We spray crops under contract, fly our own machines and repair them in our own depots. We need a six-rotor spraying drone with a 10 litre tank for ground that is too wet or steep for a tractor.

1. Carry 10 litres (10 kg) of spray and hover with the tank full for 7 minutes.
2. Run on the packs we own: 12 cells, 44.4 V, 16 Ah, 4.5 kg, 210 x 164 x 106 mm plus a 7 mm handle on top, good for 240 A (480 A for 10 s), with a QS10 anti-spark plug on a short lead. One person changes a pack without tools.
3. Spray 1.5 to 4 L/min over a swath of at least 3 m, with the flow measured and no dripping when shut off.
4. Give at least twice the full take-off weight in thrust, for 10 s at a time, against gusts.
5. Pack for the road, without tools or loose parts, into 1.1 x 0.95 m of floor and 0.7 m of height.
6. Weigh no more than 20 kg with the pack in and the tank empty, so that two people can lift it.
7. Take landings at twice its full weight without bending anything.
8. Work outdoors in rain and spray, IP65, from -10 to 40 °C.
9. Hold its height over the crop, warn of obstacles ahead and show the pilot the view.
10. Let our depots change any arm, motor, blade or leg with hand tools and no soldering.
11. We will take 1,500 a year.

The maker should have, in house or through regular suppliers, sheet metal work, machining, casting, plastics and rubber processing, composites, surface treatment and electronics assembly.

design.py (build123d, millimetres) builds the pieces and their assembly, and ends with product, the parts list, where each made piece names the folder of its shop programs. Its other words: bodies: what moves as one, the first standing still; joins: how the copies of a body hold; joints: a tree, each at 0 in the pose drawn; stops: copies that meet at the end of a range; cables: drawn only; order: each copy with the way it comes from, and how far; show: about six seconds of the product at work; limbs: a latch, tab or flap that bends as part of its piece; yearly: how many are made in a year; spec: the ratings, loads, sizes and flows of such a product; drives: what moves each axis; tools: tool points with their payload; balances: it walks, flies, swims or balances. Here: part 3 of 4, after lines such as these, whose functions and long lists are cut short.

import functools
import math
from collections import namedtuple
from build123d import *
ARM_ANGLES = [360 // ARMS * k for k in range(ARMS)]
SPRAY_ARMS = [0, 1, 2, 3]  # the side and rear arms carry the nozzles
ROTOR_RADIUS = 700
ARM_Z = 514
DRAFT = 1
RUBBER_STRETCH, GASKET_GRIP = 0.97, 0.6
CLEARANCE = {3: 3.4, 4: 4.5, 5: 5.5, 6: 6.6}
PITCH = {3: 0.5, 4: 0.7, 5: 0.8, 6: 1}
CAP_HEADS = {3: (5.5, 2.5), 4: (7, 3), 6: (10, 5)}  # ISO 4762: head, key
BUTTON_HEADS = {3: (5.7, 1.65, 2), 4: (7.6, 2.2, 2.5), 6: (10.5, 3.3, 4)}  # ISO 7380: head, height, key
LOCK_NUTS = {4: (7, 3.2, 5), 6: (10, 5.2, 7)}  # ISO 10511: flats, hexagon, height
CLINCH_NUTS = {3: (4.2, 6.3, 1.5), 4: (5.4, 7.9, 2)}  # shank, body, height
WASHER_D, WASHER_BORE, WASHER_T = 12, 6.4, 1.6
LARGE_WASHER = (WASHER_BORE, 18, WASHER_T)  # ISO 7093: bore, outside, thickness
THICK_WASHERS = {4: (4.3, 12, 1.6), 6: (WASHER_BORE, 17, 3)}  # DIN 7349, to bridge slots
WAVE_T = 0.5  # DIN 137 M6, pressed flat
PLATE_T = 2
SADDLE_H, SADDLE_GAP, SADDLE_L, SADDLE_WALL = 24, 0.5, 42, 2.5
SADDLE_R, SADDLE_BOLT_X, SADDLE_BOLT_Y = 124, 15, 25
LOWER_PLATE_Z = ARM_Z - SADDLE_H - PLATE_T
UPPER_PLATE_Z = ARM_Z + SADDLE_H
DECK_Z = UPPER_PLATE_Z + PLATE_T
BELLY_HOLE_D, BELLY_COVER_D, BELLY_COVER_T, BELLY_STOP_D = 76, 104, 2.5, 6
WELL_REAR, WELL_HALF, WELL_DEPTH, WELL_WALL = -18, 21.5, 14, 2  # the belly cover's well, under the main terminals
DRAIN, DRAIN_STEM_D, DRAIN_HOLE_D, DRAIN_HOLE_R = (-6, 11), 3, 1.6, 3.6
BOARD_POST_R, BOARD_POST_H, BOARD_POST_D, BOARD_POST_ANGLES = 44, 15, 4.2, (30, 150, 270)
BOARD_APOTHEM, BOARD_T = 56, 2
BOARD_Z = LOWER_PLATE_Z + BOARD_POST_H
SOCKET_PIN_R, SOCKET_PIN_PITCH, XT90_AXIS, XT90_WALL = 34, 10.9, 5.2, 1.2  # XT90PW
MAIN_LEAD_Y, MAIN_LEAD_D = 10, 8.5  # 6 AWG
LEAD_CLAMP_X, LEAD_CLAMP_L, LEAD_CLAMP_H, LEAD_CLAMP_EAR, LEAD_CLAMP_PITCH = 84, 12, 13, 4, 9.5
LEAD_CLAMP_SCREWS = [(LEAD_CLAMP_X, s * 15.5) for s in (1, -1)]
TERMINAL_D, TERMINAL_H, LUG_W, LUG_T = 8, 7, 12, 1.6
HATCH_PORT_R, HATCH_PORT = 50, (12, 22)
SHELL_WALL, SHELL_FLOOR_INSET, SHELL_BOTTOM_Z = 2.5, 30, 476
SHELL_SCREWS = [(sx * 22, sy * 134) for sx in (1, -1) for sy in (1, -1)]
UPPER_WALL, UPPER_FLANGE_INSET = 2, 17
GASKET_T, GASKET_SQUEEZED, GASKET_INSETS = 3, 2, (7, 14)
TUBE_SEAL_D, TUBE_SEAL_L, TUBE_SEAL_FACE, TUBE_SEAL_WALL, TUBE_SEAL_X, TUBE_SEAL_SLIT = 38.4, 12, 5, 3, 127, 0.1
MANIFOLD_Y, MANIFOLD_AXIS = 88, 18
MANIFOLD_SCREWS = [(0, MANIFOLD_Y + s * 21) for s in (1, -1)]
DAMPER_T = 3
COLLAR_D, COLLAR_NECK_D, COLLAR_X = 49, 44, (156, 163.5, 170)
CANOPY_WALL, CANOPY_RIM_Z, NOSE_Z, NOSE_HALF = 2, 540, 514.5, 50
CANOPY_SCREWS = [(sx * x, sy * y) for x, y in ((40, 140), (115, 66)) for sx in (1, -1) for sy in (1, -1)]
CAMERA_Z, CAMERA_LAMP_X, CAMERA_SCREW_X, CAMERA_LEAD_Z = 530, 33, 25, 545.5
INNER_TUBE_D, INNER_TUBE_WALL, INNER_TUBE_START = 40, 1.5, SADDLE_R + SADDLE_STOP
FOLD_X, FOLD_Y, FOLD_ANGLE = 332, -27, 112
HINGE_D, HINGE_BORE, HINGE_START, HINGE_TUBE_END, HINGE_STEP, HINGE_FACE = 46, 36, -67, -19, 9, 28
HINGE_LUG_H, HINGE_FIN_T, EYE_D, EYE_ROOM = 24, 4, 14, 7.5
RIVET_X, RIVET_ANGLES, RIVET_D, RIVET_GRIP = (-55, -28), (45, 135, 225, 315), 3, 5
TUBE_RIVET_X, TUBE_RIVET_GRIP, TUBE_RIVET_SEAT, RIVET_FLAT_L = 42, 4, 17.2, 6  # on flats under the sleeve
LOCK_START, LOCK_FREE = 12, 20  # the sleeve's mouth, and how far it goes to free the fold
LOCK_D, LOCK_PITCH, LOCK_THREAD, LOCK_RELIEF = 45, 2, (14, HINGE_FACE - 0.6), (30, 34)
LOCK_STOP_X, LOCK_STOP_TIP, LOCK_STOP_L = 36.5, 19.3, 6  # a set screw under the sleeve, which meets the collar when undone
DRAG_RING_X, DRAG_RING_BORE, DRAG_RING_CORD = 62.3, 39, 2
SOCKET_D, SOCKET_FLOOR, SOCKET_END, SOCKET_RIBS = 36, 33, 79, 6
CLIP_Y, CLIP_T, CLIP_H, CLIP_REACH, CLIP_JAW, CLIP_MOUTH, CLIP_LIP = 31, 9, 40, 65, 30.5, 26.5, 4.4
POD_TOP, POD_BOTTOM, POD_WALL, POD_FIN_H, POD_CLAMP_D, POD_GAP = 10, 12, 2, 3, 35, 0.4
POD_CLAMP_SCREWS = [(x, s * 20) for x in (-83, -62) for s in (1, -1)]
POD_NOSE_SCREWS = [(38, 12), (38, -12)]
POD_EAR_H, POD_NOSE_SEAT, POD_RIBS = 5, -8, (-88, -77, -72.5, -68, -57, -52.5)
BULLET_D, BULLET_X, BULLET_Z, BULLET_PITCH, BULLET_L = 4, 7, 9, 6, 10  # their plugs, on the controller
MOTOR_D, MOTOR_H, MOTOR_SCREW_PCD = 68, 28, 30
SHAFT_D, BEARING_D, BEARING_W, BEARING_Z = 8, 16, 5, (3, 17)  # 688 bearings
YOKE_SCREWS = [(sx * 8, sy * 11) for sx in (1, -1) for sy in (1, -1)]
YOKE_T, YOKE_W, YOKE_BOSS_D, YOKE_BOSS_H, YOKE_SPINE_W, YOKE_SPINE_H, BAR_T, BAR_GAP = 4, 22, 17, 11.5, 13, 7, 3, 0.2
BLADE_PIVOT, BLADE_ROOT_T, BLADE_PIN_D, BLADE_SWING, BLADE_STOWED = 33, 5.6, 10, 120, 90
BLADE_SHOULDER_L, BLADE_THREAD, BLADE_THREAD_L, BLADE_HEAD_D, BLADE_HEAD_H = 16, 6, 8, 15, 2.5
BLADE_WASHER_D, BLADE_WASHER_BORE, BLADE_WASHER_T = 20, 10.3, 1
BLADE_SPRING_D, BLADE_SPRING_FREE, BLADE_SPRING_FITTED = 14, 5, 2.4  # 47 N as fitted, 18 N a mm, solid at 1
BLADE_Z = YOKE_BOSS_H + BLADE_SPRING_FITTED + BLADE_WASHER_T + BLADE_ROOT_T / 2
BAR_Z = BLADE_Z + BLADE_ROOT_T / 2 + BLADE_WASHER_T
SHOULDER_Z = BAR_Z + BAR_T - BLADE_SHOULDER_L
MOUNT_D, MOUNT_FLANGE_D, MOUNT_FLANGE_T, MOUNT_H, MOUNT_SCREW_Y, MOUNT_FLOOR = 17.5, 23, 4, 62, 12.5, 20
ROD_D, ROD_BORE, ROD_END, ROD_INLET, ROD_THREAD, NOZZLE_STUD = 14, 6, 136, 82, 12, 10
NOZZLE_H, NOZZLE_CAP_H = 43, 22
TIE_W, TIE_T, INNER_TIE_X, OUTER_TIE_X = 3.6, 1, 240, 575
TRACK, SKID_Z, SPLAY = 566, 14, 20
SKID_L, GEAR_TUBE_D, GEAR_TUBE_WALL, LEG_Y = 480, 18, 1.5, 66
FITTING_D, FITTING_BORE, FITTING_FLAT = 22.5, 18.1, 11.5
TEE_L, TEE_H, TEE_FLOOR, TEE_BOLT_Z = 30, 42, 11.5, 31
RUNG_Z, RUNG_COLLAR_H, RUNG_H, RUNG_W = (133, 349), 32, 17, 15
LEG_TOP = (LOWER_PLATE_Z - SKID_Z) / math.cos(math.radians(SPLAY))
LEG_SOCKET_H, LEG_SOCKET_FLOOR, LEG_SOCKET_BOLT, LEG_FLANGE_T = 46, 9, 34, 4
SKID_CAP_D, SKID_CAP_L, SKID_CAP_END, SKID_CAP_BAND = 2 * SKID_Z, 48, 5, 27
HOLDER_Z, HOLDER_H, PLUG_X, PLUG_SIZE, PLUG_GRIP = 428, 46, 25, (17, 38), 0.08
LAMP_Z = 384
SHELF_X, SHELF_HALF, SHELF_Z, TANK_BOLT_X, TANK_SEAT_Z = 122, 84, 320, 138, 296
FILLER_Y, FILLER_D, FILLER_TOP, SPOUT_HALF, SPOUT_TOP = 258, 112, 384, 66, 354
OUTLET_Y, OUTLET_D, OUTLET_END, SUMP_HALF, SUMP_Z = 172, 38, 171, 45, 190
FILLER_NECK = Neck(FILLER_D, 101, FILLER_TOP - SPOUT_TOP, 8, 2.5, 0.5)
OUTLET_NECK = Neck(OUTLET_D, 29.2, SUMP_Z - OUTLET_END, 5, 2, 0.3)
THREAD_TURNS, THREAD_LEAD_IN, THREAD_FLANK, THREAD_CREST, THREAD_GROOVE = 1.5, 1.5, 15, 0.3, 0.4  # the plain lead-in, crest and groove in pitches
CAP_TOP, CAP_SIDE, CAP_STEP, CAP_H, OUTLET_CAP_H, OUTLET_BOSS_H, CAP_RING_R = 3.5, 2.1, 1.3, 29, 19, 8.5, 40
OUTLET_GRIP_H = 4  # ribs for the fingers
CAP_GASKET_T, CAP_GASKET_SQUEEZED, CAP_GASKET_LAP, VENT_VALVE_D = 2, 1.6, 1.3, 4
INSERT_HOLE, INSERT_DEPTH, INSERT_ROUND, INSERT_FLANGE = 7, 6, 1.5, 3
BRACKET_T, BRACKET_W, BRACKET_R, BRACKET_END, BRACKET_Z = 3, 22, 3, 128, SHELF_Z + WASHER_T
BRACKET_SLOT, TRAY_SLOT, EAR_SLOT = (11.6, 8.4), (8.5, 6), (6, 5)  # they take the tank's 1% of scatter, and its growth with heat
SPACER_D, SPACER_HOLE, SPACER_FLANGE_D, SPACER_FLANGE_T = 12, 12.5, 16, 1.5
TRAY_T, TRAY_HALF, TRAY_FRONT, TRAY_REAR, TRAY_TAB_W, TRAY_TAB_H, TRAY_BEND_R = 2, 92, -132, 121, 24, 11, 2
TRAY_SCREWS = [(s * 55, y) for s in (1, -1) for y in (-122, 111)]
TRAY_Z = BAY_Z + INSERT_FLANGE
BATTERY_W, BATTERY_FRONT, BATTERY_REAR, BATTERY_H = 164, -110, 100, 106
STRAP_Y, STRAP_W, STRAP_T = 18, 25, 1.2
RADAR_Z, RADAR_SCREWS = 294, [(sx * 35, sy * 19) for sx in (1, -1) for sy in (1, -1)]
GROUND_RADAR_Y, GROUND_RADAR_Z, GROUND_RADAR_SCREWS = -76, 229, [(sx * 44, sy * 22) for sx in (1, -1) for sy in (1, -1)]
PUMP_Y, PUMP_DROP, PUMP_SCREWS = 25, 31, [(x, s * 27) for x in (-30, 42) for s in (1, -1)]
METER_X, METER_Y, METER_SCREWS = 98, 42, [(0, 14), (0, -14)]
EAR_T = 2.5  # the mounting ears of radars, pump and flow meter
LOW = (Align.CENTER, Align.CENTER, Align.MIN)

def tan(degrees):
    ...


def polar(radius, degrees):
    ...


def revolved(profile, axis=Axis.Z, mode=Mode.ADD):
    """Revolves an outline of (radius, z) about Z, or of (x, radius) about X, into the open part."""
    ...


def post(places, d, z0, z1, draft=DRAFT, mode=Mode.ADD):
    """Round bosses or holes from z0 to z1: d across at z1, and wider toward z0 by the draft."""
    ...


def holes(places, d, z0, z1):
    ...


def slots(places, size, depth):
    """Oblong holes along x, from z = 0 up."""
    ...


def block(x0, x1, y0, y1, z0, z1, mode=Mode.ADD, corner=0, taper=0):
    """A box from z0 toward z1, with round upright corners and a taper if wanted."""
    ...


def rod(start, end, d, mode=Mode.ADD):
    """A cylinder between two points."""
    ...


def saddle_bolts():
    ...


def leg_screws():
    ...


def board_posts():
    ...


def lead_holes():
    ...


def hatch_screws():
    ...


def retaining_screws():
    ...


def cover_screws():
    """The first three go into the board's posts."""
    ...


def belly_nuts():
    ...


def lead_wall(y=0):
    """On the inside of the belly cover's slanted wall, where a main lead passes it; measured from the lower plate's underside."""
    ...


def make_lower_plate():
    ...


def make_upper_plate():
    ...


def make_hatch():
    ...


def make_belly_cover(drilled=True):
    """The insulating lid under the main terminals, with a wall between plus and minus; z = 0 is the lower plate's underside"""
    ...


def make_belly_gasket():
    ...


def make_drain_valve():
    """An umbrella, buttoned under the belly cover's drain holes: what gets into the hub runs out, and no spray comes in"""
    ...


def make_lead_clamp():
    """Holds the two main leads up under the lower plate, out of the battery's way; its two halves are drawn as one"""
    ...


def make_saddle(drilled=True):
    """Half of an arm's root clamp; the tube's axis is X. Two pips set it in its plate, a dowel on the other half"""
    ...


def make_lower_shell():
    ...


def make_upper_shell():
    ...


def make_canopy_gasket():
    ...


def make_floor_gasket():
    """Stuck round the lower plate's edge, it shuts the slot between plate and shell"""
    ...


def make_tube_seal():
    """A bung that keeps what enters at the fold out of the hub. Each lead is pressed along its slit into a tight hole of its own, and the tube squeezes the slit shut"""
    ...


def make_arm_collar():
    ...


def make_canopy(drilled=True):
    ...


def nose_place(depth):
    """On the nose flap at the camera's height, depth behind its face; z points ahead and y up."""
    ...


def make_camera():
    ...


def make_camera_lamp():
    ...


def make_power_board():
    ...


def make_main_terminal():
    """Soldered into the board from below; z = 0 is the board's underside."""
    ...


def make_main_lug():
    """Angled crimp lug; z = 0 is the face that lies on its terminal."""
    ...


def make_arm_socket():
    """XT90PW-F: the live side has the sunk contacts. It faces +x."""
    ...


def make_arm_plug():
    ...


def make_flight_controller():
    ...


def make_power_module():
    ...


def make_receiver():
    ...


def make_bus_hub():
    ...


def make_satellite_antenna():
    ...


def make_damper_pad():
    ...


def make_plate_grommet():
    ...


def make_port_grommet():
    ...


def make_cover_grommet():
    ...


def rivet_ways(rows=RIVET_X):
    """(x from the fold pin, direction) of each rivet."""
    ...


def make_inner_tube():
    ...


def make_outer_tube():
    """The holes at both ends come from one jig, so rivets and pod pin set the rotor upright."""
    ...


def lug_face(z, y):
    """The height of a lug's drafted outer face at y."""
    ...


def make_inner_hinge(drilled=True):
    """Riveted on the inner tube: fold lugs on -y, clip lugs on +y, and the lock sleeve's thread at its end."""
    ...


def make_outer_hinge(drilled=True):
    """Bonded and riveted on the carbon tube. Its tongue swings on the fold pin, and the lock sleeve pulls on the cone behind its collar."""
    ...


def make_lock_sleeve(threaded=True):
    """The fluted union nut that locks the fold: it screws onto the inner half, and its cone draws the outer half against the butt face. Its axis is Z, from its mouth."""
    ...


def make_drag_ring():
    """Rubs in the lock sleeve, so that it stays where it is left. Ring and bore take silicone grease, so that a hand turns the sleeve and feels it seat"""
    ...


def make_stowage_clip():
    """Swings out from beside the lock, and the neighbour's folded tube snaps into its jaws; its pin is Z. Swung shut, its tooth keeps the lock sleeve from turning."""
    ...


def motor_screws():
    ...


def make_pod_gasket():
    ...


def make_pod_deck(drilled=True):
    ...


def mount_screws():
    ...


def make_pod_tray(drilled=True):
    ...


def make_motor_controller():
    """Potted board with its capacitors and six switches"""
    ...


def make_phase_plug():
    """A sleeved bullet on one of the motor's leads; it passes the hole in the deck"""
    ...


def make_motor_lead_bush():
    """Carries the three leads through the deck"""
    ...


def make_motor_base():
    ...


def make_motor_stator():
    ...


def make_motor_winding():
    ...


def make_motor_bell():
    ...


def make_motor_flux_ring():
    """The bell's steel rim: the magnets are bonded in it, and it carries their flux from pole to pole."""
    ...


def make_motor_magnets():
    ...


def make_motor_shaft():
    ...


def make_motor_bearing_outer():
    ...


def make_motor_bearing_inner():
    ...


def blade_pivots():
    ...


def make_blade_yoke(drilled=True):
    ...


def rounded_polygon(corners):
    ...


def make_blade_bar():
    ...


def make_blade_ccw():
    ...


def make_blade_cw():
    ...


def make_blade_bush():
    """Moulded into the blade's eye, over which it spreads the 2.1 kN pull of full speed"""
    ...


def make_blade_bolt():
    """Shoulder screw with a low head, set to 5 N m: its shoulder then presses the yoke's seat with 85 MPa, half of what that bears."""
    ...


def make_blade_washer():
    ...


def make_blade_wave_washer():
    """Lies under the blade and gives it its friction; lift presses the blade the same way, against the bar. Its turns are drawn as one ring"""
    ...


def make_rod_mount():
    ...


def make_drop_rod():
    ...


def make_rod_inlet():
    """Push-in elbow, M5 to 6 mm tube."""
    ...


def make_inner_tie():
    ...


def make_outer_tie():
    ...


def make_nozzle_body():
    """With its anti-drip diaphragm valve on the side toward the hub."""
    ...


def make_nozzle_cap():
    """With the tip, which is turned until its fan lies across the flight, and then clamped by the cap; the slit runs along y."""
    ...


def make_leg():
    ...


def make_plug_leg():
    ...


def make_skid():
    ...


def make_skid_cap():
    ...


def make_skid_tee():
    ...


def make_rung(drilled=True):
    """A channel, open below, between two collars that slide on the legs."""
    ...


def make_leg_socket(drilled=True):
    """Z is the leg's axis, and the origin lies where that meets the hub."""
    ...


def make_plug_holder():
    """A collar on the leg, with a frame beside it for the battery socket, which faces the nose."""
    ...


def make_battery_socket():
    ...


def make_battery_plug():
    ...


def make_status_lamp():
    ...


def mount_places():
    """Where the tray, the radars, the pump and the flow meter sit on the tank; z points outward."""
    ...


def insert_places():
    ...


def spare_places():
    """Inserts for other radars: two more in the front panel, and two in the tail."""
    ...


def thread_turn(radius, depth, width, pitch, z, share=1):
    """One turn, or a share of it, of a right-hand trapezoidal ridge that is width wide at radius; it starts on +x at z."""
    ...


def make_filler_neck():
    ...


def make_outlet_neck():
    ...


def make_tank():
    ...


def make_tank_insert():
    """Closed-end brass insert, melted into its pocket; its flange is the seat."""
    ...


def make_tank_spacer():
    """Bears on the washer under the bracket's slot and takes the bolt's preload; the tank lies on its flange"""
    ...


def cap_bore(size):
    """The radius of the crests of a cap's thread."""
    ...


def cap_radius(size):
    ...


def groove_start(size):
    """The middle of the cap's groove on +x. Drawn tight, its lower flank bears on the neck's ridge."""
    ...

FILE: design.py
def screw_cap(size, height, threaded):
    """A cap that comes off its neck in under two turns; z = 0 is the gasket's seat."""
    bore, floor, outer, rim = cap_bore(size), size.d / 2 + size.play, cap_radius(size), CAP_TOP - height
    seat, relief = size.bore / 2 - CAP_GASKET_LAP, -THREAD_LEAD_IN * size.pitch
    with BuildPart() as cap:
        revolved([(0, CAP_STEP), (seat - 0.6, CAP_STEP), (seat, 0), (bore, 0), (bore + 0.25, rim + 1), (bore + 1.2, rim), (outer + 0.3, rim), (outer, CAP_TOP - 1.5), (outer - 1.5, CAP_TOP), (0, CAP_TOP)])
        if threaded:
            holes([(0, 0)], 2 * floor, relief, -CAP_GASKET_T)
            for turn in (-1, 0, 1):
                add(thread_turn(floor - 0.01, size.depth + 0.3, THREAD_GROOVE * size.pitch, size.pitch, groove_start(size) + turn * size.pitch), mode=Mode.SUBTRACT)
    return cap.part


def make_filler_cap(threaded=True):
    radius = FILLER_D / 2
    with BuildPart() as cap:
        add(screw_cap(FILLER_NECK, CAP_H, threaded))
        for k in range(6):
            with BuildSketch(Plane.XY.offset(CAP_TOP - CAP_H)) as grip:
                with Locations(Rot(0, 0, 30 + 60 * k) * Pos(cap_radius(FILLER_NECK) + 0.3, 0)):
                    RectangleRounded(3.2, 12, 1.2)
            extrude(grip.sketch, CAP_H - 2, taper=DRAFT)
            with BuildSketch(Plane.XY.offset(2)) as rib:
                with Locations(Rot(0, 0, 30 + 60 * k) * Pos(radius - 17, 0)):
                    SlotOverall(32, 3.2)
            extrude(rib.sketch, 6.5, taper=3)
        revolved([(CAP_RING_R - 1.5, 3), (CAP_RING_R + 1.5, 3), (CAP_RING_R + 0.6, CAP_TOP + 1.2), (CAP_RING_R - 0.6, CAP_TOP + 1.2)])
        block(-7, 7, 10, radius, 3, CAP_TOP + 1, corner=2, taper=10)
        revolved([(0, 2), (18, 2), (16, 7), (0, 7)])
        revolved([(0, 0), (15.8, 0), (14.3, 4.5), (0, 4.5)], mode=Mode.SUBTRACT)
        holes([(0, 0)], VENT_VALVE_D, 0, 8)
    return cap.part


def make_vent_valve():
    """A duckbill, buttoned into the cap: air comes in as the tank empties, and no liquid goes out"""
    neck = VENT_VALVE_D / 2
    with BuildPart() as valve:
        revolved([(1.3, 1), (3.5, 1), (3.5, 0), (neck, 0), (neck, -2.5), (neck + 0.6, -2.5), (neck, -4), (0.9, -9), (0.3, -9), (1.3, -4)])
    return valve.part


def make_outlet_cap(drilled=True):
    with BuildPart() as cap:
        add(screw_cap(OUTLET_NECK, OUTLET_CAP_H, drilled))
        with BuildSketch(Plane.XY.offset(CAP_TOP - OUTLET_CAP_H)) as grips:
            with PolarLocations(cap_radius(OUTLET_NECK) + OUTLET_GRIP_H / 2 - 0.5, 6, 30):
                RectangleRounded(OUTLET_GRIP_H + 2, 3.6, 1.2)
        extrude(grips.sketch, OUTLET_CAP_H - 2, taper=DRAFT)
        post([(0, 0)], 17, 2, OUTLET_BOSS_H, 2)
        post([(0, 0)], 10, 0, OUTLET_BOSS_H, 1, Mode.SUBTRACT)
        if drilled:
            holes([(0, 0)], 12, 0, OUTLET_BOSS_H)
    return cap.part


def gasket_diameters(size):
    return size.bore - 2 * CAP_GASKET_LAP, 2 * cap_bore(size) + GASKET_GRIP


def ring_gasket(size):
    return flat_ring(*gasket_diameters(size), CAP_GASKET_T)


def make_filler_gasket():
    return ring_gasket(FILLER_NECK)


def make_outlet_filter():
    """A thimble on a rubber rim, which also seals the outlet; the mesh in its windows is left out"""
    with BuildPart() as strainer:
        add(ring_gasket(OUTLET_NECK))
        revolved([(13.3, 0), (14.3, 0), (12, 34), (0, 34), (0, 33.4), (11.2, 33.4)])
        with Locations((0, 0, 19)):
            with PolarLocations(12, 8):
                Box(8, 5, 24, mode=Mode.SUBTRACT)
    return strainer.part


def make_outlet_elbow():
    """Push-in elbow, M12 to 8 mm tube; z points away from the cap."""
    with BuildPart() as elbow:
        post([(0, 0)], 12, -7, 0, 0)
        with BuildSketch():
            RegularPolygon(8, 6, major_radius=False)
        extrude(amount=5)
        post([(0, 0)], 13, 5, 24, 0)
        rod((0, 0, 17), (0, 24, 17), 12)
        rod((0, 12, 17), (0, 26, 17), 14.5)
        holes([(0, 0)], 6.5, -7, 20)
        rod((0, 0, 17), (0, 26, 17), 6, Mode.SUBTRACT)
        rod((0, 14, 17), (0, 26, 17), 8, Mode.SUBTRACT)
    return elbow.part


def bracket_points():
    """The tank bracket's outer face in (x, z): top of the upright, corner, end of the foot; and where the rung's bolt passes."""
    up, inward = Vector(*polar(1, 90 + SPLAY)), Vector(*polar(1, 180 + SPLAY))
    bolt = Vector(TRACK / 2, SKID_Z) + up * RUNG_Z[1] + inward * FITTING_FLAT
    corner = bolt - up * ((bolt.Y - BRACKET_Z) / up.Y)
    return bolt + up * 9, corner, Vector(BRACKET_END, BRACKET_Z), bolt


def make_tank_bracket():
    """The origin is on the underside of the foot, at the tank's bolt."""
    origin = Vector(TANK_BOLT_X, BRACKET_Z)
    top, corner, end, bolt = (p - origin for p in bracket_points())
    inward = Vector(*polar(1, 180 + SPLAY))
    with BuildPart() as bracket:
        with BuildSketch(Plane.XZ) as side:
            inner = corner + Vector(-BRACKET_T / tan((90 - SPLAY) / 2), BRACKET_T)
            Polygon(top, corner, end, end + Vector(0, BRACKET_T), inner, top + inward * BRACKET_T, align=None)
            fillet(side.vertices().sort_by_distance(corner)[0], BRACKET_R + BRACKET_T)
            fillet(side.vertices().sort_by_distance(inner)[0], BRACKET_R)
        extrude(side.sketch, BRACKET_W / 2, both=True)
        slots([(0, 0)], BRACKET_SLOT, BRACKET_T)
        rod(*[(p.X, 0, p.Y) for p in (bolt - inward, bolt + inward * 3)], CLINCH_NUTS[4][0], Mode.SUBTRACT)
    return bracket.part


def tray_flat(tab):
    """The battery tray's outline, with the two end stops reaching tab beyond the battery."""
    corners = []
    for s, edge, stop in ((1, TRAY_REAR, BATTERY_REAR), (-1, TRAY_FRONT, BATTERY_FRONT)):
        half = [(TRAY_HALF, edge - s * 22, 4), (TRAY_HALF - 22, edge, 4), (TRAY_TAB_W / 2 + 3, edge, 2), (TRAY_TAB_W / 2 + 3, stop - s * 4, 1), (TRAY_TAB_W / 2, stop - s * 4, 1), (TRAY_TAB_W / 2, stop + s * tab, 0)]
        corners += [(s * x, y, r) for x, y, r in half + [(-x, y, r) for x, y, r in reversed(half)]]
    with BuildSketch() as flat:
        add(rounded_polygon(corners))
        for s in (1, -1):
            with Locations(*[(s * 32, y) for y in range(-75, 66, 20)]):
                SlotOverall(46, 6, rotation=s * -40, mode=Mode.SUBTRACT)
            with Locations(*[(s * x, y) for x in (64, 74) for y in (-65, -20, 65)]):
                SlotOverall(30, 4, rotation=90, mode=Mode.SUBTRACT)
            with Locations((s * (BATTERY_W / 2 + 1), STRAP_Y)):
                SlotOverall(STRAP_W + 5, 4, rotation=90, mode=Mode.SUBTRACT)
        with Locations(*TRAY_SCREWS):
            SlotOverall(*TRAY_SLOT, rotation=90, mode=Mode.SUBTRACT)
    return flat.sketch


TRAY_STOP_PLAY = 2.5


def make_battery_tray():
    with BuildPart() as tray:
        extrude(tray_flat(TRAY_STOP_PLAY - TRAY_BEND_R), TRAY_T)
        for s, stop in ((1, BATTERY_REAR), (-1, BATTERY_FRONT)):
            start, face = stop + s * (TRAY_STOP_PLAY - TRAY_BEND_R), stop + s * TRAY_STOP_PLAY
            with BuildSketch(Plane.YZ) as side:
                with BuildLine():
                    RadiusArc((start, 0), (face + s * TRAY_T, TRAY_T + TRAY_BEND_R), -s * (TRAY_BEND_R + TRAY_T))
                    Polyline((face + s * TRAY_T, TRAY_T + TRAY_BEND_R), (face + s * TRAY_T, TRAY_TAB_H), (face, TRAY_TAB_H), (face, TRAY_T + TRAY_BEND_R))
                    RadiusArc((face, TRAY_T + TRAY_BEND_R), (start, TRAY_T), s * TRAY_BEND_R)
                    Line((start, TRAY_T), (start, 0))
                make_face()
            extrude(side.sketch, TRAY_TAB_W / 2, both=True)
    return tray.part


LEAD_OUTLET = (60, BATTERY_W / 2 + 2.5, BATTERY_FRONT - 3, BATTERY_FRONT + 29, 33, 79)


def make_battery_outlet():
    """The rubber corner through which the pack's two leads leave."""
    x0, x1, y0, y1, z0, z1 = LEAD_OUTLET
    with BuildPart() as boot:
        block(*LEAD_OUTLET)
        block(x0 + 6, x1, y0, y1 - 4, z0 + 5, z1 - 5, Mode.SUBTRACT)
    return boot.part


def battery_panels():
    """The sunk panels of the case: (x0, x1, y0, y1, z0, z1)."""
    half = BATTERY_W / 2
    ends = [(-42, 30, y, y + s * 2.5, z0, z1) for y, s in ((BATTERY_FRONT, 1), (BATTERY_REAR, -1)) for z0, z1 in ((6, 38), (74, 101))]
    return ends + [(s * half, s * (half - 3), -62, 70, 14, 74) for s in (1, -1)]


def make_battery():
    half = BATTERY_W / 2
    with BuildPart() as battery:
        block(-half, half, BATTERY_FRONT, BATTERY_REAR, 0, BATTERY_H, corner=9)
        chamfer(battery.faces().sort_by(Axis.Z)[-1].edges(), 3)
        for panel in battery_panels():
            block(*panel, Mode.SUBTRACT)
        for x in (-60, 46):
            block(x - 1.2, x + 1.2, BATTERY_FRONT, BATTERY_FRONT + 2.5, 0, BATTERY_H, Mode.SUBTRACT)
        block(-half - 2.5, 60, BATTERY_FRONT - 3, BATTERY_FRONT + 30, 42, 70, corner=9)
        block(56, half + 2.5, BATTERY_FRONT - 3, BATTERY_FRONT + 34, 24, 88, corner=5)
        block(*LEAD_OUTLET, Mode.SUBTRACT)
        for y in (BATTERY_FRONT + 14, -6):  # the carrying handle and its two lugs
            block(-14, 14, y - 6, y + 6, BATTERY_H, BATTERY_H + 7, corner=3)
        block(-10, 10, BATTERY_FRONT + 14, -6, BATTERY_H + 4, BATTERY_H + 7)
    return battery.part


def make_battery_strap():
    half, low = BATTERY_W / 2, -TRAY_T
    with BuildPart() as strap:
        with BuildSketch(Plane.XZ) as loop:
            with Locations((0, (BATTERY_H + low) / 2)):
                RectangleRounded(2 * (half + STRAP_T), BATTERY_H - low + 2 * STRAP_T, 2 + STRAP_T)
                RectangleRounded(2 * half, BATTERY_H - low, 2, mode=Mode.SUBTRACT)
        extrude(loop.sketch, STRAP_W / 2, both=True)
    return strap.part


def radar(length, width, height, screws):
    with BuildPart() as case:
        ear_x, ear_y = screws[0]
        block(-ear_x - 6, ear_x + 6, -ear_y - 7, ear_y + 7, 0, EAR_T, corner=5)
        block(-length / 2, length / 2, -width / 2, width / 2, 0, height, corner=5)
        chamfer(case.faces().sort_by(Axis.Z)[-1].edges(), 2.5)
        rod((0, width / 2 - 1, 8), (0, width / 2 + 9, 8), 10)
        slots(screws, EAR_SLOT, EAR_T)
    return case.part


def make_obstacle_radar():
    return radar(61, 64, 20, RADAR_SCREWS)


def make_terrain_radar():
    return radar(79, 66, 15, GROUND_RADAR_SCREWS)


PUMP_AXIS = PUMP_DROP - INSERT_FLANGE
PUMP_PORT_X, PUMP_PORT_Y, PUMP_MOTOR_D = -18, 40, 42


def make_pump():
    """The diaphragm head and crankcase on their foot plate; z points down from the tank and the shaft lies along x."""
    with BuildPart() as pump:
        block(-37, 49, -34, 34, 0, EAR_T, corner=6)
        block(-34, 16, -20, 20, 1, PUMP_AXIS + 14, corner=5)
        block(-36, 18, -23, 23, PUMP_AXIS + 14, PUMP_AXIS + 22, corner=7)
        post([(-20, 0), (2, 0)], 19, PUMP_AXIS + 22, PUMP_AXIS + 26, 5)
        post([(x, y) for x in (-31, -9, 13) for y in (18, -18)], 5.5, PUMP_AXIS + 22, PUMP_AXIS + 24.5, 0)
        for s in (1, -1):
            rod((PUMP_PORT_X, s * 19, PUMP_AXIS + 7), (PUMP_PORT_X, s * PUMP_PORT_Y, PUMP_AXIS + 7), 13)
            rod((PUMP_PORT_X, s * 22, PUMP_AXIS + 7), (PUMP_PORT_X, s * PUMP_PORT_Y, PUMP_AXIS + 7), 8, Mode.SUBTRACT)
        rod((PUMP_PORT_X, -PUMP_PORT_Y, PUMP_AXIS + 7), (PUMP_PORT_X, PUMP_PORT_Y, PUMP_AXIS + 7), 5, Mode.SUBTRACT)
        rod((16, 0, PUMP_AXIS), (20, 0, PUMP_AXIS), PUMP_MOTOR_D, Mode.SUBTRACT)
        rod((-20, 0, PUMP_AXIS), (16, 0, PUMP_AXIS), 6.1, Mode.SUBTRACT)
        rod((-15, 0, PUMP_AXIS), (-3, 0, PUMP_AXIS), 21, Mode.SUBTRACT)
        slots(PUMP_SCREWS, EAR_SLOT, EAR_T)
    return pump.part


PUMP_ELBOW_L, PUMP_ELBOW_DROP, PUMP_ELBOW_TURN = 9, 22, -85  # short, and turned aside: it stays behind the terrain radar's beam


def make_pump_elbow():
    """Plug-in elbow for 8 mm tube in the pump's delivery port; its stem lies along y."""
    knee = (0, PUMP_ELBOW_L, 0)
    with BuildPart() as elbow:
        rod((0, -16, 0), knee, 8)
        rod((0, 1.5, 0), (0, PUMP_ELBOW_L + 7.5, 0), 12)
        rod(knee, (0, PUMP_ELBOW_L, PUMP_ELBOW_DROP), 13.5)
        rod((0, -16, 0), (0, PUMP_ELBOW_L + 3, 0), 5.5, Mode.SUBTRACT)
        rod(knee, (0, PUMP_ELBOW_L, PUMP_ELBOW_DROP), 5, Mode.SUBTRACT)
        rod((0, PUMP_ELBOW_L, 8), (0, PUMP_ELBOW_L, PUMP_ELBOW_DROP), 8, Mode.SUBTRACT)
    return elbow.part


def make_pump_motor():
    with BuildPart() as can:
        revolved([(16, 3.05), (16, PUMP_MOTOR_D / 2), (66, PUMP_MOTOR_D / 2), (66, 0), (63, 0), (63, 3.05), (60, 3.05), (60, 12.5), (22, 12.5), (22, 3.05)], Axis.X)
        fillet(can.faces().sort_by(Axis.X)[-1].edges(), 4)
    return can.part


def make_pump_rotor():
    """Magnet rotor, shaft and the eccentric that works the diaphragm"""
    with BuildPart() as rotor:
        rod((-19.9, 0, 0), (62.9, 0, 0), 6)
        rod((23, 0, 0), (59, 0, 0), 24)
        rod((-13, 0, 1.5), (-5, 0, 1.5), 16)
    return rotor.part


METER_AXIS, METER_HALF = 9, 24


def make_flow_meter():
    with BuildPart() as meter:
        block(-7, 7, -20, 20, 0, EAR_T, corner=5)
        block(-13, 13, -9, 9, 0, 17, corner=4)
        rod((-METER_HALF, 0, METER_AXIS), (METER_HALF, 0, METER_AXIS), 14)
        rod((-METER_HALF, 0, METER_AXIS), (METER_HALF, 0, METER_AXIS), 8, Mode.SUBTRACT)
        holes(METER_SCREWS, CLEARANCE[4], 0, EAR_T)
    return meter.part


def make_collet():
    """The blue release ring of a push-in fitting."""
    with BuildPart() as ring:
        revolved([(4, 0), (5.5, 0), (5.5, 2), (7.5, 2), (7.5, 4), (4, 4)])
    return ring.part


def make_manifold():
    """Push-in manifold, one 8 mm inlet and four 6 mm outlets; z points down from the hub"""
    with BuildPart() as manifold:
        block(-6, 6, -26, 26, 0, EAR_T, corner=4)
        block(-18, 18, -15, 15, 0, 24, corner=3)
        for y in (-7, 7):
            rod((-22, y, MANIFOLD_AXIS), (22, y, MANIFOLD_AXIS), 11)
            rod((-22, y, MANIFOLD_AXIS), (22, y, MANIFOLD_AXIS), 6, Mode.SUBTRACT)
        rod((0, 0, 7), (23, 0, 7), 12)
        rod((-3, 0, 7), (23, 0, 7), 8, Mode.SUBTRACT)
        block(-3, 3, -9, 9, 6, MANIFOLD_AXIS, Mode.SUBTRACT)
        holes([(0, y - MANIFOLD_Y) for _, y in MANIFOLD_SCREWS], CLEARANCE[3], 0, EAR_T)
    return manifold.part


# ================================================================ standard parts
def key_socket(flats, top, depth):
    with BuildSketch(Plane.XY.offset(top)) as hexagon:
        RegularPolygon(flats / 2, 6, major_radius=False)
    extrude(hexagon.sketch, -depth, mode=Mode.SUBTRACT)


def cap_screw(d, length):
    head, key = CAP_HEADS[d]
    with BuildPart() as screw:
        revolved([(0, d), (0.45 * head, d), (head / 2, 0.9 * d), (head / 2, 0), (d / 2, 0), (d / 2, 0.12 * d - length), (0.39 * d, -length), (0, -length)])
        key_socket(key, d, 0.55 * d)
    return screw.part


def button_screw(d, length):
    head, height, key = BUTTON_HEADS[d]
    with BuildPart() as screw:
        revolved([(0, height), (0.22 * head, height), (0.4 * head, 0.58 * height), (head / 2, 0.15 * height), (head / 2, 0), (d / 2, 0), (d / 2, 0.12 * d - length), (0.39 * d, -length), (0, -length)])
        key_socket(key, height, 0.6 * height)
    return screw.part


def set_screw(d, length):
    with BuildPart() as screw:
        revolved([(0, 0), (d / 2, 0), (d / 2, 0.12 * d - length), (0.39 * d, -length), (0, -length)])
        key_socket(d / 2, 0, 0.78 * d)
    return screw.part


def lock_nut(d):
    flats, hexagon, height = LOCK_NUTS[d]
    with BuildPart() as nut:
        with BuildSketch():
            RegularPolygon(flats / 2, 6, major_radius=False)
        extrude(amount=hexagon)
        with Locations((0, 0, hexagon)):
            Cone(0.47 * flats, 0.4 * flats, height - hexagon, align=LOW)
        holes([(0, 0)], d, 0, height)
    return nut.part


def clinch_nut(d):
    shank, body, height = CLINCH_NUTS[d]
    with BuildPart() as nut:
        revolved([(d / 2, -0.9), (shank / 2, -0.9), (shank / 2, 0), (body / 2, 0), (body / 2, height), (d / 2, height)])
    return nut.part


def flat_ring(bore, d, thickness):
    with BuildPart() as washer:
        revolved([(bore / 2, 0), (d / 2, 0), (d / 2, thickness), (bore / 2, thickness)])
    return washer.part


def make_washer():
    return flat_ring(WASHER_BORE, WASHER_D, WASHER_T)


def make_wave_washer():
    return flat_ring(WASHER_BORE, WASHER_D, WAVE_T)  # its waves are drawn flat


def make_board_post():
    with BuildPart() as standoff:
        revolved([(1.5, 0), (BOARD_POST_D / 2, 0), (BOARD_POST_D / 2, BOARD_POST_H), (1.5, BOARD_POST_H)])
    return standoff.part


def blind_rivet(grip):
    # a blind rivet, set from outside the tube; drawn solid with two heads
    half = [(0, 1.8), (1.2, 1.5), (2.2, 0.7), (2.6, 0), (RIVET_D / 2, 0)]
    with BuildPart() as rivet:
        revolved(half + [(r, -grip - z) for r, z in reversed(half)])
    return rivet.part


# ================================================================ where things sit
FLIP = Rot(180, 0, 0)
ARM = [Rot(0, 0, a) * Pos(0, 0, ARM_Z) for a in ARM_ANGLES]
FOLD = [arm * Pos(FOLD_X, 0, 0) for arm in ARM]
POD = [arm * Pos(ROTOR_RADIUS, 0, 0) for arm in ARM]
MOTOR = [pod * Pos(0, 0, POD_TOP) for pod in POD]
YOKE = [motor * Pos(0, 0, MOTOR_H) * Rot(0, 0, 90) for motor in MOTOR]
PIVOT = [[yoke * Rot(0, 0, a) * Pos(BLADE_PIVOT, 0, 0) for a in (0, 180)] for yoke in YOKE]
ESC = [pod * Pos(0, 0, POD_WALL - POD_BOTTOM) for pod in POD]
DROP = [POD[k] * Pos(0, 0, -POD_BOTTOM - POD_FIN_H) for k in SPRAY_ARMS]
SIDES = [Rot(0, 0, 0), Rot(0, 0, 180)]
LADDER = [side * Pos(TRACK / 2, 0, SKID_Z) * Rot(0, -SPLAY, 0) for side in SIDES]
LEG = [ladder * Pos(0, y, 0) for ladder in LADDER for y in (-LEG_Y, LEG_Y)]
OUTWARD, INWARD = Rot(0, 90, 0), Rot(0, -90, 0)
BRACKET = [side * Pos(TANK_BOLT_X, y, BRACKET_Z) for side in SIDES for y in (-LEG_Y, LEG_Y)]
HOLDER = LEG[0] * Pos(0, 0, HOLDER_Z)
PLUG = HOLDER * Pos(PLUG_X, 0, 0)
MOUNTED = {name: place * Pos(0, 0, INSERT_FLANGE) for name, (place, _) in mount_places().items()}
PUMP_ELBOW = MOUNTED["pump"] * Pos(PUMP_PORT_X, PUMP_PORT_Y, PUMP_AXIS + 7) * Rot(0, PUMP_ELBOW_TURN, 0)
BATTERY = Pos(0, 0, TRAY_Z + TRAY_T)
FILLER = Pos(0, FILLER_Y, FILLER_TOP + CAP_GASKET_SQUEEZED)
OUTLET = Pos(0, OUTLET_Y, OUTLET_END - CAP_GASKET_SQUEEZED) * FLIP
MANIFOLD = Pos(0, MANIFOLD_Y, LOWER_PLATE_Z) * FLIP
BELLY = Pos(0, 0, LOWER_PLATE_Z)
SOCKET = [Rot(0, 0, a) * Pos(SOCKET_PIN_R, 0, BOARD_Z + BOARD_T) for a in ARM_ANGLES]
HATCH_TOP = DECK_Z + PLATE_T
CONTROLLER = Pos(0, 0, HATCH_TOP + DAMPER_T) * Rot(0, 0, 90)
DECK = {a: Rot(0, 0, a) * Pos(98, 0, DECK_Z) * Rot(0, 0, 90) for a in (30, 210, 330)}  # between the arms' bolts
ANTENNA = Pos(0, 106, DECK_Z)
LUG_TOP = lug_face(HINGE_LUG_H, FOLD_Y)
FOLD_SEAT = LUG_TOP + 0.05 + WASHER_T
TERMINAL = [Pos(0, s * MAIN_LEAD_Y, BOARD_Z) for s in (1, -1)]


def at(points, z, turn=Location()):
    return [Pos(x, y, z) * turn for x, y in points]


def on(frames, places):
    return [frame * place for frame in frames for place in places]


def rivets(rows, seat):
    return [Plane(Vector(x, 0, 0) + way * seat, z_dir=way).location for x, way in rivet_ways(rows)]


def ladder_bolts():
    """Cross bolts of one ladder that take lock nuts: (y, z)."""
    return [(y, z) for y in (-LEG_Y, LEG_Y) for z in (0, TEE_BOLT_Z, RUNG_Z[0], LEG_TOP - LEG_SOCKET_BOLT)]


def bolt_seat(z):
    return FITTING_FLAT + 0.5 * (z > RUNG_Z[1])


if __name__ == "__main__":
    m3x6, m3x8, m4x8, m4x30 = button_screw(3, 6), button_screw(3, 8), button_screw(4, 8), button_screw(4, 30)
    m3x10, m3x16, m4x10, m4x55, m6x45, m6x60 = cap_screw(3, 10), cap_screw(3, 16), cap_screw(4, 10), cap_screw(4, 55), cap_screw(6, 45), cap_screw(6, 60)
    nut4, nut6, clinch3, clinch4, washer = lock_nut(4), lock_nut(6), clinch_nut(3), clinch_nut(4), make_washer()
    m6x8, wave = button_screw(6, 8), make_wave_washer()

    def copies(piece, places):
        return [place * piece for place in places]

    assembly = Compound(children=[
        Pos(0, 0, LOWER_PLATE_Z) * make_lower_plate(),  # Lower plate-1
        Pos(0, 0, UPPER_PLATE_Z) * make_upper_plate(),  # Upper plate-1
        Pos(0, 0, DECK_Z) * make_hatch(),  # Hatch-1
        BELLY * make_belly_cover(),  # Belly cover-1
        BELLY * Pos(0, 0, -GASKET_T) * make_belly_gasket(),  # Belly gasket-1
        BELLY * Pos(*DRAIN, -WELL_DEPTH) * make_drain_valve(),  # Drain valve-1
        BELLY * Pos(LEAD_CLAMP_X, 0, 0) * make_lead_clamp(),  # Lead clamp-1
        *copies(button_screw(3, 10), on([BELLY], at(cover_screws(), -GASKET_SQUEEZED - BELLY_COVER_T, FLIP) + at(LEAD_CLAMP_SCREWS, -LEAD_CLAMP_EAR, FLIP))),  # Cover screw
        Location() * make_lower_shell(),  # Lower shell-1
        Pos(0, 0, LOWER_PLATE_Z) * make_floor_gasket(),  # Floor gasket-1
        Location() * make_upper_shell(),  # Upper shell-1
        Pos(0, 0, DECK_Z + UPPER_WALL) * make_canopy_gasket(),  # Canopy gasket-1
        Location() * make_canopy(),  # Canopy-1
        nose_place(0) * make_camera(),  # Camera-1
        *copies(make_camera_lamp(), on([nose_place(0)], at([(CAMERA_LAMP_X, 0), (-CAMERA_LAMP_X, 0)], 17))),  # Camera lamp
        *copies(m3x8, on([nose_place(CANOPY_WALL + 0.05)], at([(CAMERA_SCREW_X, 0), (-CAMERA_SCREW_X, 0)], 0, FLIP))),  # Camera screw
        *copies(m3x8, at(CANOPY_SCREWS, DECK_Z + UPPER_WALL + 2)),  # Canopy screw
        *copies(m3x6, at(hatch_screws(), HATCH_TOP)),  # Hatch screw
        *copies(clinch3, at(CANOPY_SCREWS + hatch_screws(), UPPER_PLATE_Z, FLIP)),  # Deck nut
        *copies(m3x8, at(SHELL_SCREWS, LOWER_PLATE_Z - SHELL_WALL, FLIP) + at(MANIFOLD_SCREWS, LOWER_PLATE_Z - EAR_T, FLIP)),  # Belly screw
        *copies(clinch3, at(belly_nuts(), LOWER_PLATE_Z + PLATE_T)),  # Belly nut
        *copies(make_saddle(), on(ARM, [Pos(SADDLE_R, 0, 0) * FLIP, Pos(SADDLE_R, 0, 0)])),  # Saddle
        *copies(m4x55, at(saddle_bolts(), DECK_Z)),  # Saddle bolt
        *copies(clinch4, at(saddle_bolts(), LOWER_PLATE_Z, FLIP)),  # Saddle nut
        *copies(m3x10, at(retaining_screws(), DECK_Z)),  # Retaining screw, thread lock
        *copies(make_board_post(), at(board_posts(), LOWER_PLATE_Z)),  # Board post
        Pos(0, 0, BOARD_Z) * make_power_board(),  # Power board-1

        *copies(m3x6, at(board_posts(), BOARD_Z + BOARD_T)),  # Board screw
        *copies(make_main_terminal(), TERMINAL),  # Main terminal
        *copies(make_main_lug(), on(TERMINAL, [Pos(0, 0, -TERMINAL_H)])),  # Main lug
        *copies(wave, on(TERMINAL, [Pos(0, 0, -TERMINAL_H - LUG_T) * FLIP])),  # Terminal washer
        *copies(m6x8, on(TERMINAL, [Pos(0, 0, -TERMINAL_H - LUG_T - WAVE_T) * FLIP])),  # Terminal screw
        *copies(make_arm_socket(), SOCKET),  # Arm socket
        *copies(make_arm_plug(), SOCKET),  # Arm plug
        *copies(make_plate_grommet(), at(lead_holes(), LOWER_PLATE_Z)),  # Plate grommet
        *copies(make_cover_grommet(), on([BELLY], [lead_wall(s * MAIN_LEAD_Y) for s in (1, -1)])),  # Cover grommet
        *copies(make_port_grommet(), [Rot(0, 0, a) * Pos(HATCH_PORT_R, 0, DECK_Z) for a in ARM_ANGLES]),  # Port grommet
        CONTROLLER * Pos(0, 0, -DAMPER_T) * make_damper_pad(),  # Damper pad-1
        CONTROLLER * make_flight_controller(),  # Flight controller-1
        DECK[330] * make_power_module(),  # Power module-1
        DECK[30] * make_receiver(),  # Receiver-1
        DECK[210] * make_bus_hub(),  # Bus hub-1
        ANTENNA * make_satellite_antenna(),  # Satellite antenna-1
        *copies(make_arm_collar(), on(ARM, [Pos(COLLAR_X[0], 0, 0) * OUTWARD])),  # Arm collar
        *copies(make_inner_tube(), on(ARM, [Pos(INNER_TUBE_START, 0, 0)])),  # Inner tube
        *copies(make_tube_seal(), on(ARM, [Pos(TUBE_SEAL_X, 0, 0) * OUTWARD])),  # Tube seal
        *copies(make_inner_hinge(), FOLD),  # Inner hinge
        *copies(blind_rivet(RIVET_GRIP), on(FOLD, rivets(RIVET_X, HINGE_D / 2 + 0.2))),  # Hinge rivet
        *copies(washer, on(FOLD, [Pos(0, FOLD_Y, FOLD_SEAT - WASHER_T), Pos(0, FOLD_Y, -FOLD_SEAT)])),  # Fold washer
        *copies(m6x60, on(FOLD, [Pos(0, FOLD_Y, FOLD_SEAT)])),  # Fold bolt
        *copies(nut6, on(FOLD, [Pos(0, FOLD_Y, -FOLD_SEAT) * FLIP])),  # Fold nut
        *copies(make_outer_hinge(), FOLD),  # Outer hinge
        *copies(blind_rivet(TUBE_RIVET_GRIP), on(FOLD, rivets([TUBE_RIVET_X], TUBE_RIVET_SEAT))),  # Tube rivet
        *copies(make_drag_ring(), on(FOLD, [Pos(DRAG_RING_X, 0, 0) * OUTWARD])),  # Drag ring
        *copies(make_lock_sleeve(), on(FOLD, [Pos(LOCK_START, 0, 0) * OUTWARD])),  # Lock sleeve
        *copies(set_screw(3, LOCK_STOP_L), on(FOLD, [Pos(LOCK_STOP_X, 0, -LOCK_STOP_TIP - LOCK_STOP_L) * FLIP])),  # Lock stop screw, thread lock
        *copies(make_stowage_clip(), on(FOLD, [Pos(0, CLIP_Y, 0)])),  # Stowage clip
        *copies(m4x55, on(FOLD, [Pos(0, CLIP_Y, LUG_TOP)])),  # Clip bolt
        *copies(nut4, on(FOLD, [Pos(0, CLIP_Y, -LUG_TOP) * FLIP])),  # Clip nut
        *copies(make_outer_tube(), on(FOLD, [Pos(SOCKET_FLOOR, 0, 0)])),  # Outer tube
        *copies(make_pod_deck(), POD),  # Pod deck
        *copies(make_pod_tray(), POD),  # Pod tray
        *copies(make_pod_gasket(), on(POD, [Pos(0, 0, -POD_GAP)])),  # Pod gasket
        *copies(m3x10, on(POD, at(POD_CLAMP_SCREWS, POD_EAR_H))),  # Clamp screw
        *copies(m3x16, on(POD, at(POD_NOSE_SCREWS, POD_NOSE_SEAT, FLIP))),  # Pod screw
        *copies(make_motor_controller(), ESC),  # Motor controller
        *copies(make_phase_plug(), on(ESC, [Pos(BULLET_X, k * BULLET_PITCH, BULLET_Z) for k in (-1, 0, 1)])),  # Phase plug
        *copies(m4x8, on(POD, at(motor_screws(), POD_TOP - POD_WALL - 1, FLIP))),  # Motor screw
        *copies(make_motor_base(), MOTOR),  # Motor base
        *copies(make_motor_lead_bush(), MOTOR),  # Motor lead bush
        *copies(make_motor_stator(), MOTOR),  # Motor stator
        *copies(make_motor_winding(), MOTOR),  # Motor winding
        *copies(make_motor_bearing_outer(), on(MOTOR, [Pos(0, 0, z) for z in BEARING_Z])),  # Motor bearing outer ring
        *copies(make_motor_bearing_inner(), on(MOTOR, [Pos(0, 0, z) for z in BEARING_Z])),  # Motor bearing inner ring
        *copies(make_motor_shaft(), MOTOR),  # Motor shaft
        *copies(make_motor_magnets(), MOTOR),  # Motor magnets
        *copies(make_motor_flux_ring(), MOTOR),  # Motor flux ring
        *copies(make_motor_bell(), on(MOTOR, [Rot(0, 0, 90)])),  # Motor bell
        *copies(make_blade_yoke(), YOKE),  # Blade yoke
        *copies(m3x10, on(YOKE, at(YOKE_SCREWS, YOKE_T))),  # Yoke screw
        *copies(make_blade_bar(), on(YOKE, [Pos(0, 0, BAR_Z)])),  # Blade bar
        *copies(make_blade_bolt(), on(sum(PIVOT, []), [Pos(0, 0, BAR_Z + BAR_T)])),  # Blade bolt
        *copies(make_blade_washer(), on(sum(PIVOT, []), [Pos(0, 0, YOKE_BOSS_H + BLADE_SPRING_FITTED), Pos(0, 0, BAR_Z - BLADE_WASHER_T)])),  # Blade washer
        *copies(make_blade_wave_washer(), on(sum(PIVOT, []), [Pos(0, 0, YOKE_BOSS_H)])),  # Blade wave washer
        *copies(make_blade_bush(), on(sum(PIVOT, []), [Pos(0, 0, BLADE_Z)])),  # Blade bush
        *copies(make_blade_ccw(), on(sum(PIVOT[::2], []), [Pos(0, 0, BLADE_Z)])),  # Blade CCW
        *copies(make_blade_cw(), on(sum(PIVOT[1::2], []), [Pos(0, 0, BLADE_Z)])),  # Blade CW
        *copies(make_rod_mount(), DROP),  # Rod mount
        *copies(m3x8, on(DROP, at(mount_screws(), -MOUNT_FLANGE_T, FLIP))),  # Mount screw
        *copies(make_drop_rod(), DROP),  # Drop rod
        *copies(make_rod_inlet(), on(DROP, [Pos(0, 0, -ROD_INLET)])),  # Rod inlet
        *copies(make_nozzle_body(), on(DROP, [Pos(0, 0, -ROD_END)])),  # Nozzle body
        *copies(make_nozzle_cap(), [drop * Pos(0, 0, -ROD_END - NOZZLE_H) * Rot(0, 0, 90 - ARM_ANGLES[k]) for k, drop in zip(SPRAY_ARMS, DROP)]),  # Nozzle cap
        *copies(make_inner_tie(), [ARM[k] * Pos(INNER_TIE_X, 0, 0) for k in SPRAY_ARMS]),  # Inner tie
        *copies(make_outer_tie(), [ARM[k] * Pos(OUTER_TIE_X, 0, 0) for k in SPRAY_ARMS]),  # Outer tie
        *copies(make_skid(), LADDER),  # Skid
        *copies(make_skid_cap(), on(LADDER, [Rot(s * 90, 0, 0) * Pos(0, 0, SKID_L / 2 + SKID_CAP_END - SKID_CAP_L) for s in (1, -1)])),  # Skid cap
        *copies(make_skid_tee(), LEG),  # Skid tee
        LEG[0] * Pos(0, 0, TEE_FLOOR) * make_plug_leg(),  # Plug leg-1
        *copies(make_leg(), on(LEG[1:], [Pos(0, 0, TEE_FLOOR)])),  # Leg
        *copies(make_rung(), on(LADDER, [Pos(0, 0, z) for z in RUNG_Z])),  # Rung
        *copies(make_leg_socket(), on(LEG, [Pos(0, 0, LEG_TOP)])),  # Leg socket
        *copies(m4x30, on(LADDER, [Pos(bolt_seat(z), y, z) * OUTWARD for y, z in ladder_bolts()])),  # Ladder bolt
        *copies(nut4, on(LADDER, [Pos(-bolt_seat(z), y, z) * INWARD for y, z in ladder_bolts()])),  # Ladder nut
        *copies(m4x10, at(leg_screws(), LOWER_PLATE_Z - LEG_FLANGE_T, FLIP)),  # Leg screw
        *copies(clinch4, at(leg_screws(), LOWER_PLATE_Z + PLATE_T)),  # Leg nut
        HOLDER * make_plug_holder(),  # Plug holder-1
        HOLDER * Pos(0, -FITTING_FLAT, 0) * Rot(90, 0, 0) * m4x30,  # Holder bolt-1
        HOLDER * Pos(0, FITTING_FLAT, 0) * Rot(-90, 0, 0) * nut4,  # Holder nut-1
        PLUG * make_battery_socket(),  # Battery socket-1
        PLUG * make_battery_plug(),  # Battery plug-1
        LEG[0] * Pos(0, 0, LAMP_Z) * make_status_lamp(),  # Status lamp-1
        *copies(make_tank_bracket(), BRACKET),  # Tank bracket
        *copies(m4x30, on(LEG, [Pos(FITTING_FLAT, 0, RUNG_Z[1]) * OUTWARD])),  # Bracket bolt
        *copies(clinch4, on(LEG, [Pos(-FITTING_FLAT - BRACKET_T, 0, RUNG_Z[1]) * INWARD])),  # Bracket nut
        *copies(flat_ring(*LARGE_WASHER), on(BRACKET, [Pos(0, 0, -WASHER_T)])),  # Spacer washer
        *copies(flat_ring(*THICK_WASHERS[6]), on(BRACKET, [Pos(0, 0, BRACKET_T)])),  # Tank washer
        *copies(nut6, on(BRACKET, [Pos(0, 0, BRACKET_T + THICK_WASHERS[6][2])])),  # Tank nut
        *copies(m6x45, on(BRACKET, [Pos(0, 0, TANK_SEAT_Z - BRACKET_Z - SPACER_FLANGE_T) * FLIP])),  # Tank bolt
        *copies(make_tank_spacer(), on(BRACKET, [Pos(0, 0, -WASHER_T)])),  # Tank spacer
        Location() * make_tank(),  # Tank-1
        Pos(0, FILLER_Y, SPOUT_TOP) * make_filler_neck(),  # Filler neck-1
        Pos(0, OUTLET_Y, SUMP_Z) * FLIP * make_outlet_neck(),  # Outlet neck-1
        *copies(make_tank_insert(), insert_places() + spare_places()),  # Tank insert
        *copies(m4x8, [place * Pos(0, 0, INSERT_FLANGE + (TRAY_T + THICK_WASHERS[4][2] if k < len(TRAY_SCREWS) else EAR_T)) for k, place in enumerate(insert_places())]),  # Tank screw
        FILLER * make_filler_cap(),  # Filler cap-1
        FILLER * Pos(0, 0, -CAP_GASKET_T) * make_filler_gasket(),  # Filler gasket-1
        FILLER * Pos(0, 0, 7) * make_vent_valve(),  # Vent valve-1
        OUTLET * make_outlet_cap(),  # Outlet cap-1
        OUTLET * FLIP * make_outlet_filter(),  # Outlet filter-1
        OUTLET * Pos(0, 0, OUTLET_BOSS_H) * make_outlet_elbow(),  # Outlet elbow-1
        MOUNTED["tray"] * make_battery_tray(),  # Battery tray-1
        *copies(flat_ring(*THICK_WASHERS[4]), at(TRAY_SCREWS, TRAY_Z + TRAY_T)),  # Tray washer
        BATTERY * make_battery(),  # Battery-1
        BATTERY * make_battery_outlet(),  # Battery outlet-1
        BATTERY * Pos(0, STRAP_Y, 0) * make_battery_strap(),  # Battery strap-1
        MOUNTED["radar"] * make_obstacle_radar(),  # Obstacle radar-1
        MOUNTED["ground radar"] * make_terrain_radar(),  # Terrain radar-1
        MOUNTED["pump"] * make_pump(),  # Pump-1
        MOUNTED["pump"] * Pos(0, 0, PUMP_AXIS) * make_pump_motor(),  # Pump motor-1
        MOUNTED["pump"] * Pos(0, 0, PUMP_AXIS) * make_pump_rotor(),  # Pump rotor-1
        PUMP_ELBOW * make_pump_elbow(),  # Pump elbow-1
        MOUNTED["meter"] * make_flow_meter(),  # Flow meter-1
        *copies(make_collet(), on([MOUNTED["meter"]], [Pos(s * METER_HALF, 0, METER_AXIS) * Rot(0, s * 90, 0) for s in (1, -1)])),  # Meter collet
        MANIFOLD * make_manifold(),  # Manifold-1
    ])


# ================================================================ product
def named(piece, count=1, first=0):
    return [f"{piece}-{first + n + 1}" for n in range(count)]


def of_arm(k, **counts):
    """The copies that belong to arm k, of pieces that each arm has so many times."""
    return [copy for piece, count in counts.items() for copy in named(piece.replace("_", " "), count, k * count)]


def blades(k):
    return named("Blade CW" if k % 2 else "Blade CCW", 2, k // 2 * 2)


def spot(frame, *point):
    return [round(v, 2) for v in (frame * Pos(*point)).position]


def heading(frame, *way):
    return [round(v, 4) for v in (frame * Pos(*way)).position - frame.position]


def thread(male, d, pitch, start, end):
    return {"male": male, "d": d, "pitch": pitch, "from": list(start), "to": list(end)}


def tapped(d, places, z0, z1):
    return [thread(False, d, PITCH[d], (x, y, z0), (x, y, z1)) for x, y in places]


def made(name, material, finish, **more):
    return {name: {"folder": name.lower().replace(" ", "_"), "material": material, "finish": finish, **more}}


def bought(name, what, material=None, finish=None, grams=None, **more):
    given = {"material": material, "finish": finish, "grams": grams}
    return {name: {"bought": what, **{key: value for key, value in given.items() if value}, **more}}


NYLON, BLACK, ANODISED, COATED = "PA6-GF30", "#1c1c1e plastic", "black anodised", "#141416 paint"
BLACK_SCREW = "black stainless"
ALLOY, CAST, STAINLESS = "aluminium 6061-T6", "aluminium A380", "stainless steel 304"
MOTOR_UNIT = "brushless outrunner motor 6215, 24 slots 28 poles of N42SH, 180 rpm/V, 44.4 V 2000 W, sensorless, with two sealed 688 bearings"
PUMP_UNIT = "brushless motor 44.4 V 60 W with driver and diaphragm pump head, 5 L/min, 8 bar"
CAMERA_UNIT = "pilot's camera with two LED lamps, 12 V 6 W, IP65"
METER_UNIT = "turbine flow meter 0.3 to 6 L/min, 5 V, with 8 mm push-in ends"
BATTERY_UNIT = "lithium battery 12S 44.4 V 16 Ah, 15 C and 30 C for 10 s, with protection board and thermistor"
NOZZLE_UNIT = "flat fan nozzle 110-02 with anti-drip valve and a tip that its cap clamps at any angle, M10 x 1 with sealing ring"

pieces = {
    **made("Lower plate", ALLOY, ANODISED), **made("Upper plate", ALLOY, ANODISED), **made("Hatch", ALLOY, ANODISED),
    **made("Belly cover", "PA6-GF30 V0", BLACK), **made("Belly gasket", "foam", "black rubber"),
    **made("Lower shell", NYLON, "#2a2a2c plastic"), **made("Upper shell", NYLON, "#0c0c0e plastic"),
    **made("Canopy", "ASA", "white plastic"), **made("Canopy gasket", "foam", "black rubber"),
    **made("Floor gasket", "foam", "black rubber"), **made("Tube seal", "rubber EPDM", "black rubber"), **made("Pod gasket", "foam", "black rubber"),
    **made("Saddle", CAST, COATED, threads=tapped(3, [(0, 0)], SADDLE_H, INNER_TUBE_D / 2)),
    **made("Power board", "FR4", "green"),
    **made("Arm collar", "rubber EPDM", "black rubber"),
    **made("Inner tube", ALLOY, ANODISED),
    **made("Inner hinge", NYLON, BLACK, threads=[thread(True, LOCK_D, LOCK_PITCH, (LOCK_THREAD[1], 0, 0), (LOCK_THREAD[0], 0, 0))]),
    **made("Outer hinge", NYLON, BLACK),
    **made("Lock sleeve", NYLON, BLACK, threads=[thread(False, LOCK_D, LOCK_PITCH, (0, 0, 0), (0, 0, LOCK_RELIEF[0] - LOCK_START)),
                                                 thread(False, 3, PITCH[3], *[(r, 0, LOCK_STOP_X - LOCK_START) for r in (LOCK_STOP_TIP + LOCK_STOP_L, LOCK_D / 2 - 1)])]),
    **made("Stowage clip", "PA6", BLACK),
    **made("Pod deck", CAST, COATED, threads=tapped(3, POD_NOSE_SCREWS, 0, POD_TOP)),
    **made("Pod tray", CAST, COATED, threads=tapped(3, POD_CLAMP_SCREWS, -POD_GAP, -POD_EAR_H) + tapped(3, mount_screws(), -POD_BOTTOM - POD_FIN_H, POD_WALL - POD_BOTTOM)),
    **made("Blade yoke", CAST, COATED, threads=tapped(BLADE_THREAD, blade_pivots(), SHOULDER_Z, 0)),
    **made("Blade bar", "aluminium 5052-H32", ANODISED),
    **made("Blade CCW", NYLON, "#2c2c2e plastic"), **made("Blade CW", NYLON, "#2c2c2e plastic"),
    **made("Rod mount", NYLON, BLACK),
    **made("Drop rod", ALLOY, ANODISED, threads=[thread(False, 10, 1, (0, 0, -ROD_END), (0, 0, ROD_THREAD - ROD_END)), thread(False, 5, PITCH[5], (-ROD_D / 2, 0, -ROD_INLET), (-ROD_BORE / 2, 0, -ROD_INLET))]),
    **made("Skid", ALLOY, ANODISED), **made("Leg", ALLOY, ANODISED), **made("Plug leg", ALLOY, ANODISED),
    **made("Skid cap", "rubber EPDM", "black rubber"), **made("Skid tee", NYLON, BLACK), **made("Rung", NYLON, BLACK),
    **made("Leg socket", CAST, COATED), **made("Plug holder", NYLON, BLACK),
    **made("Tank bracket", "aluminium 5052-H32", ANODISED),
    **made("Tank", "HDPE", "white plastic"),
    **made("Filler neck", "HDPE", "white plastic"), **made("Outlet neck", "HDPE", "white plastic"), **made("Filler cap", "PP", BLACK),
    **made("Filler gasket", "silicone", "white rubber"),
    **made("Outlet cap", "PP", BLACK, threads=[thread(False, 12, 1.25, (0, 0, OUTLET_BOSS_H), (0, 0, CAP_STEP))]),
    **made("Battery tray", "aluminium 5052-H32", ANODISED),
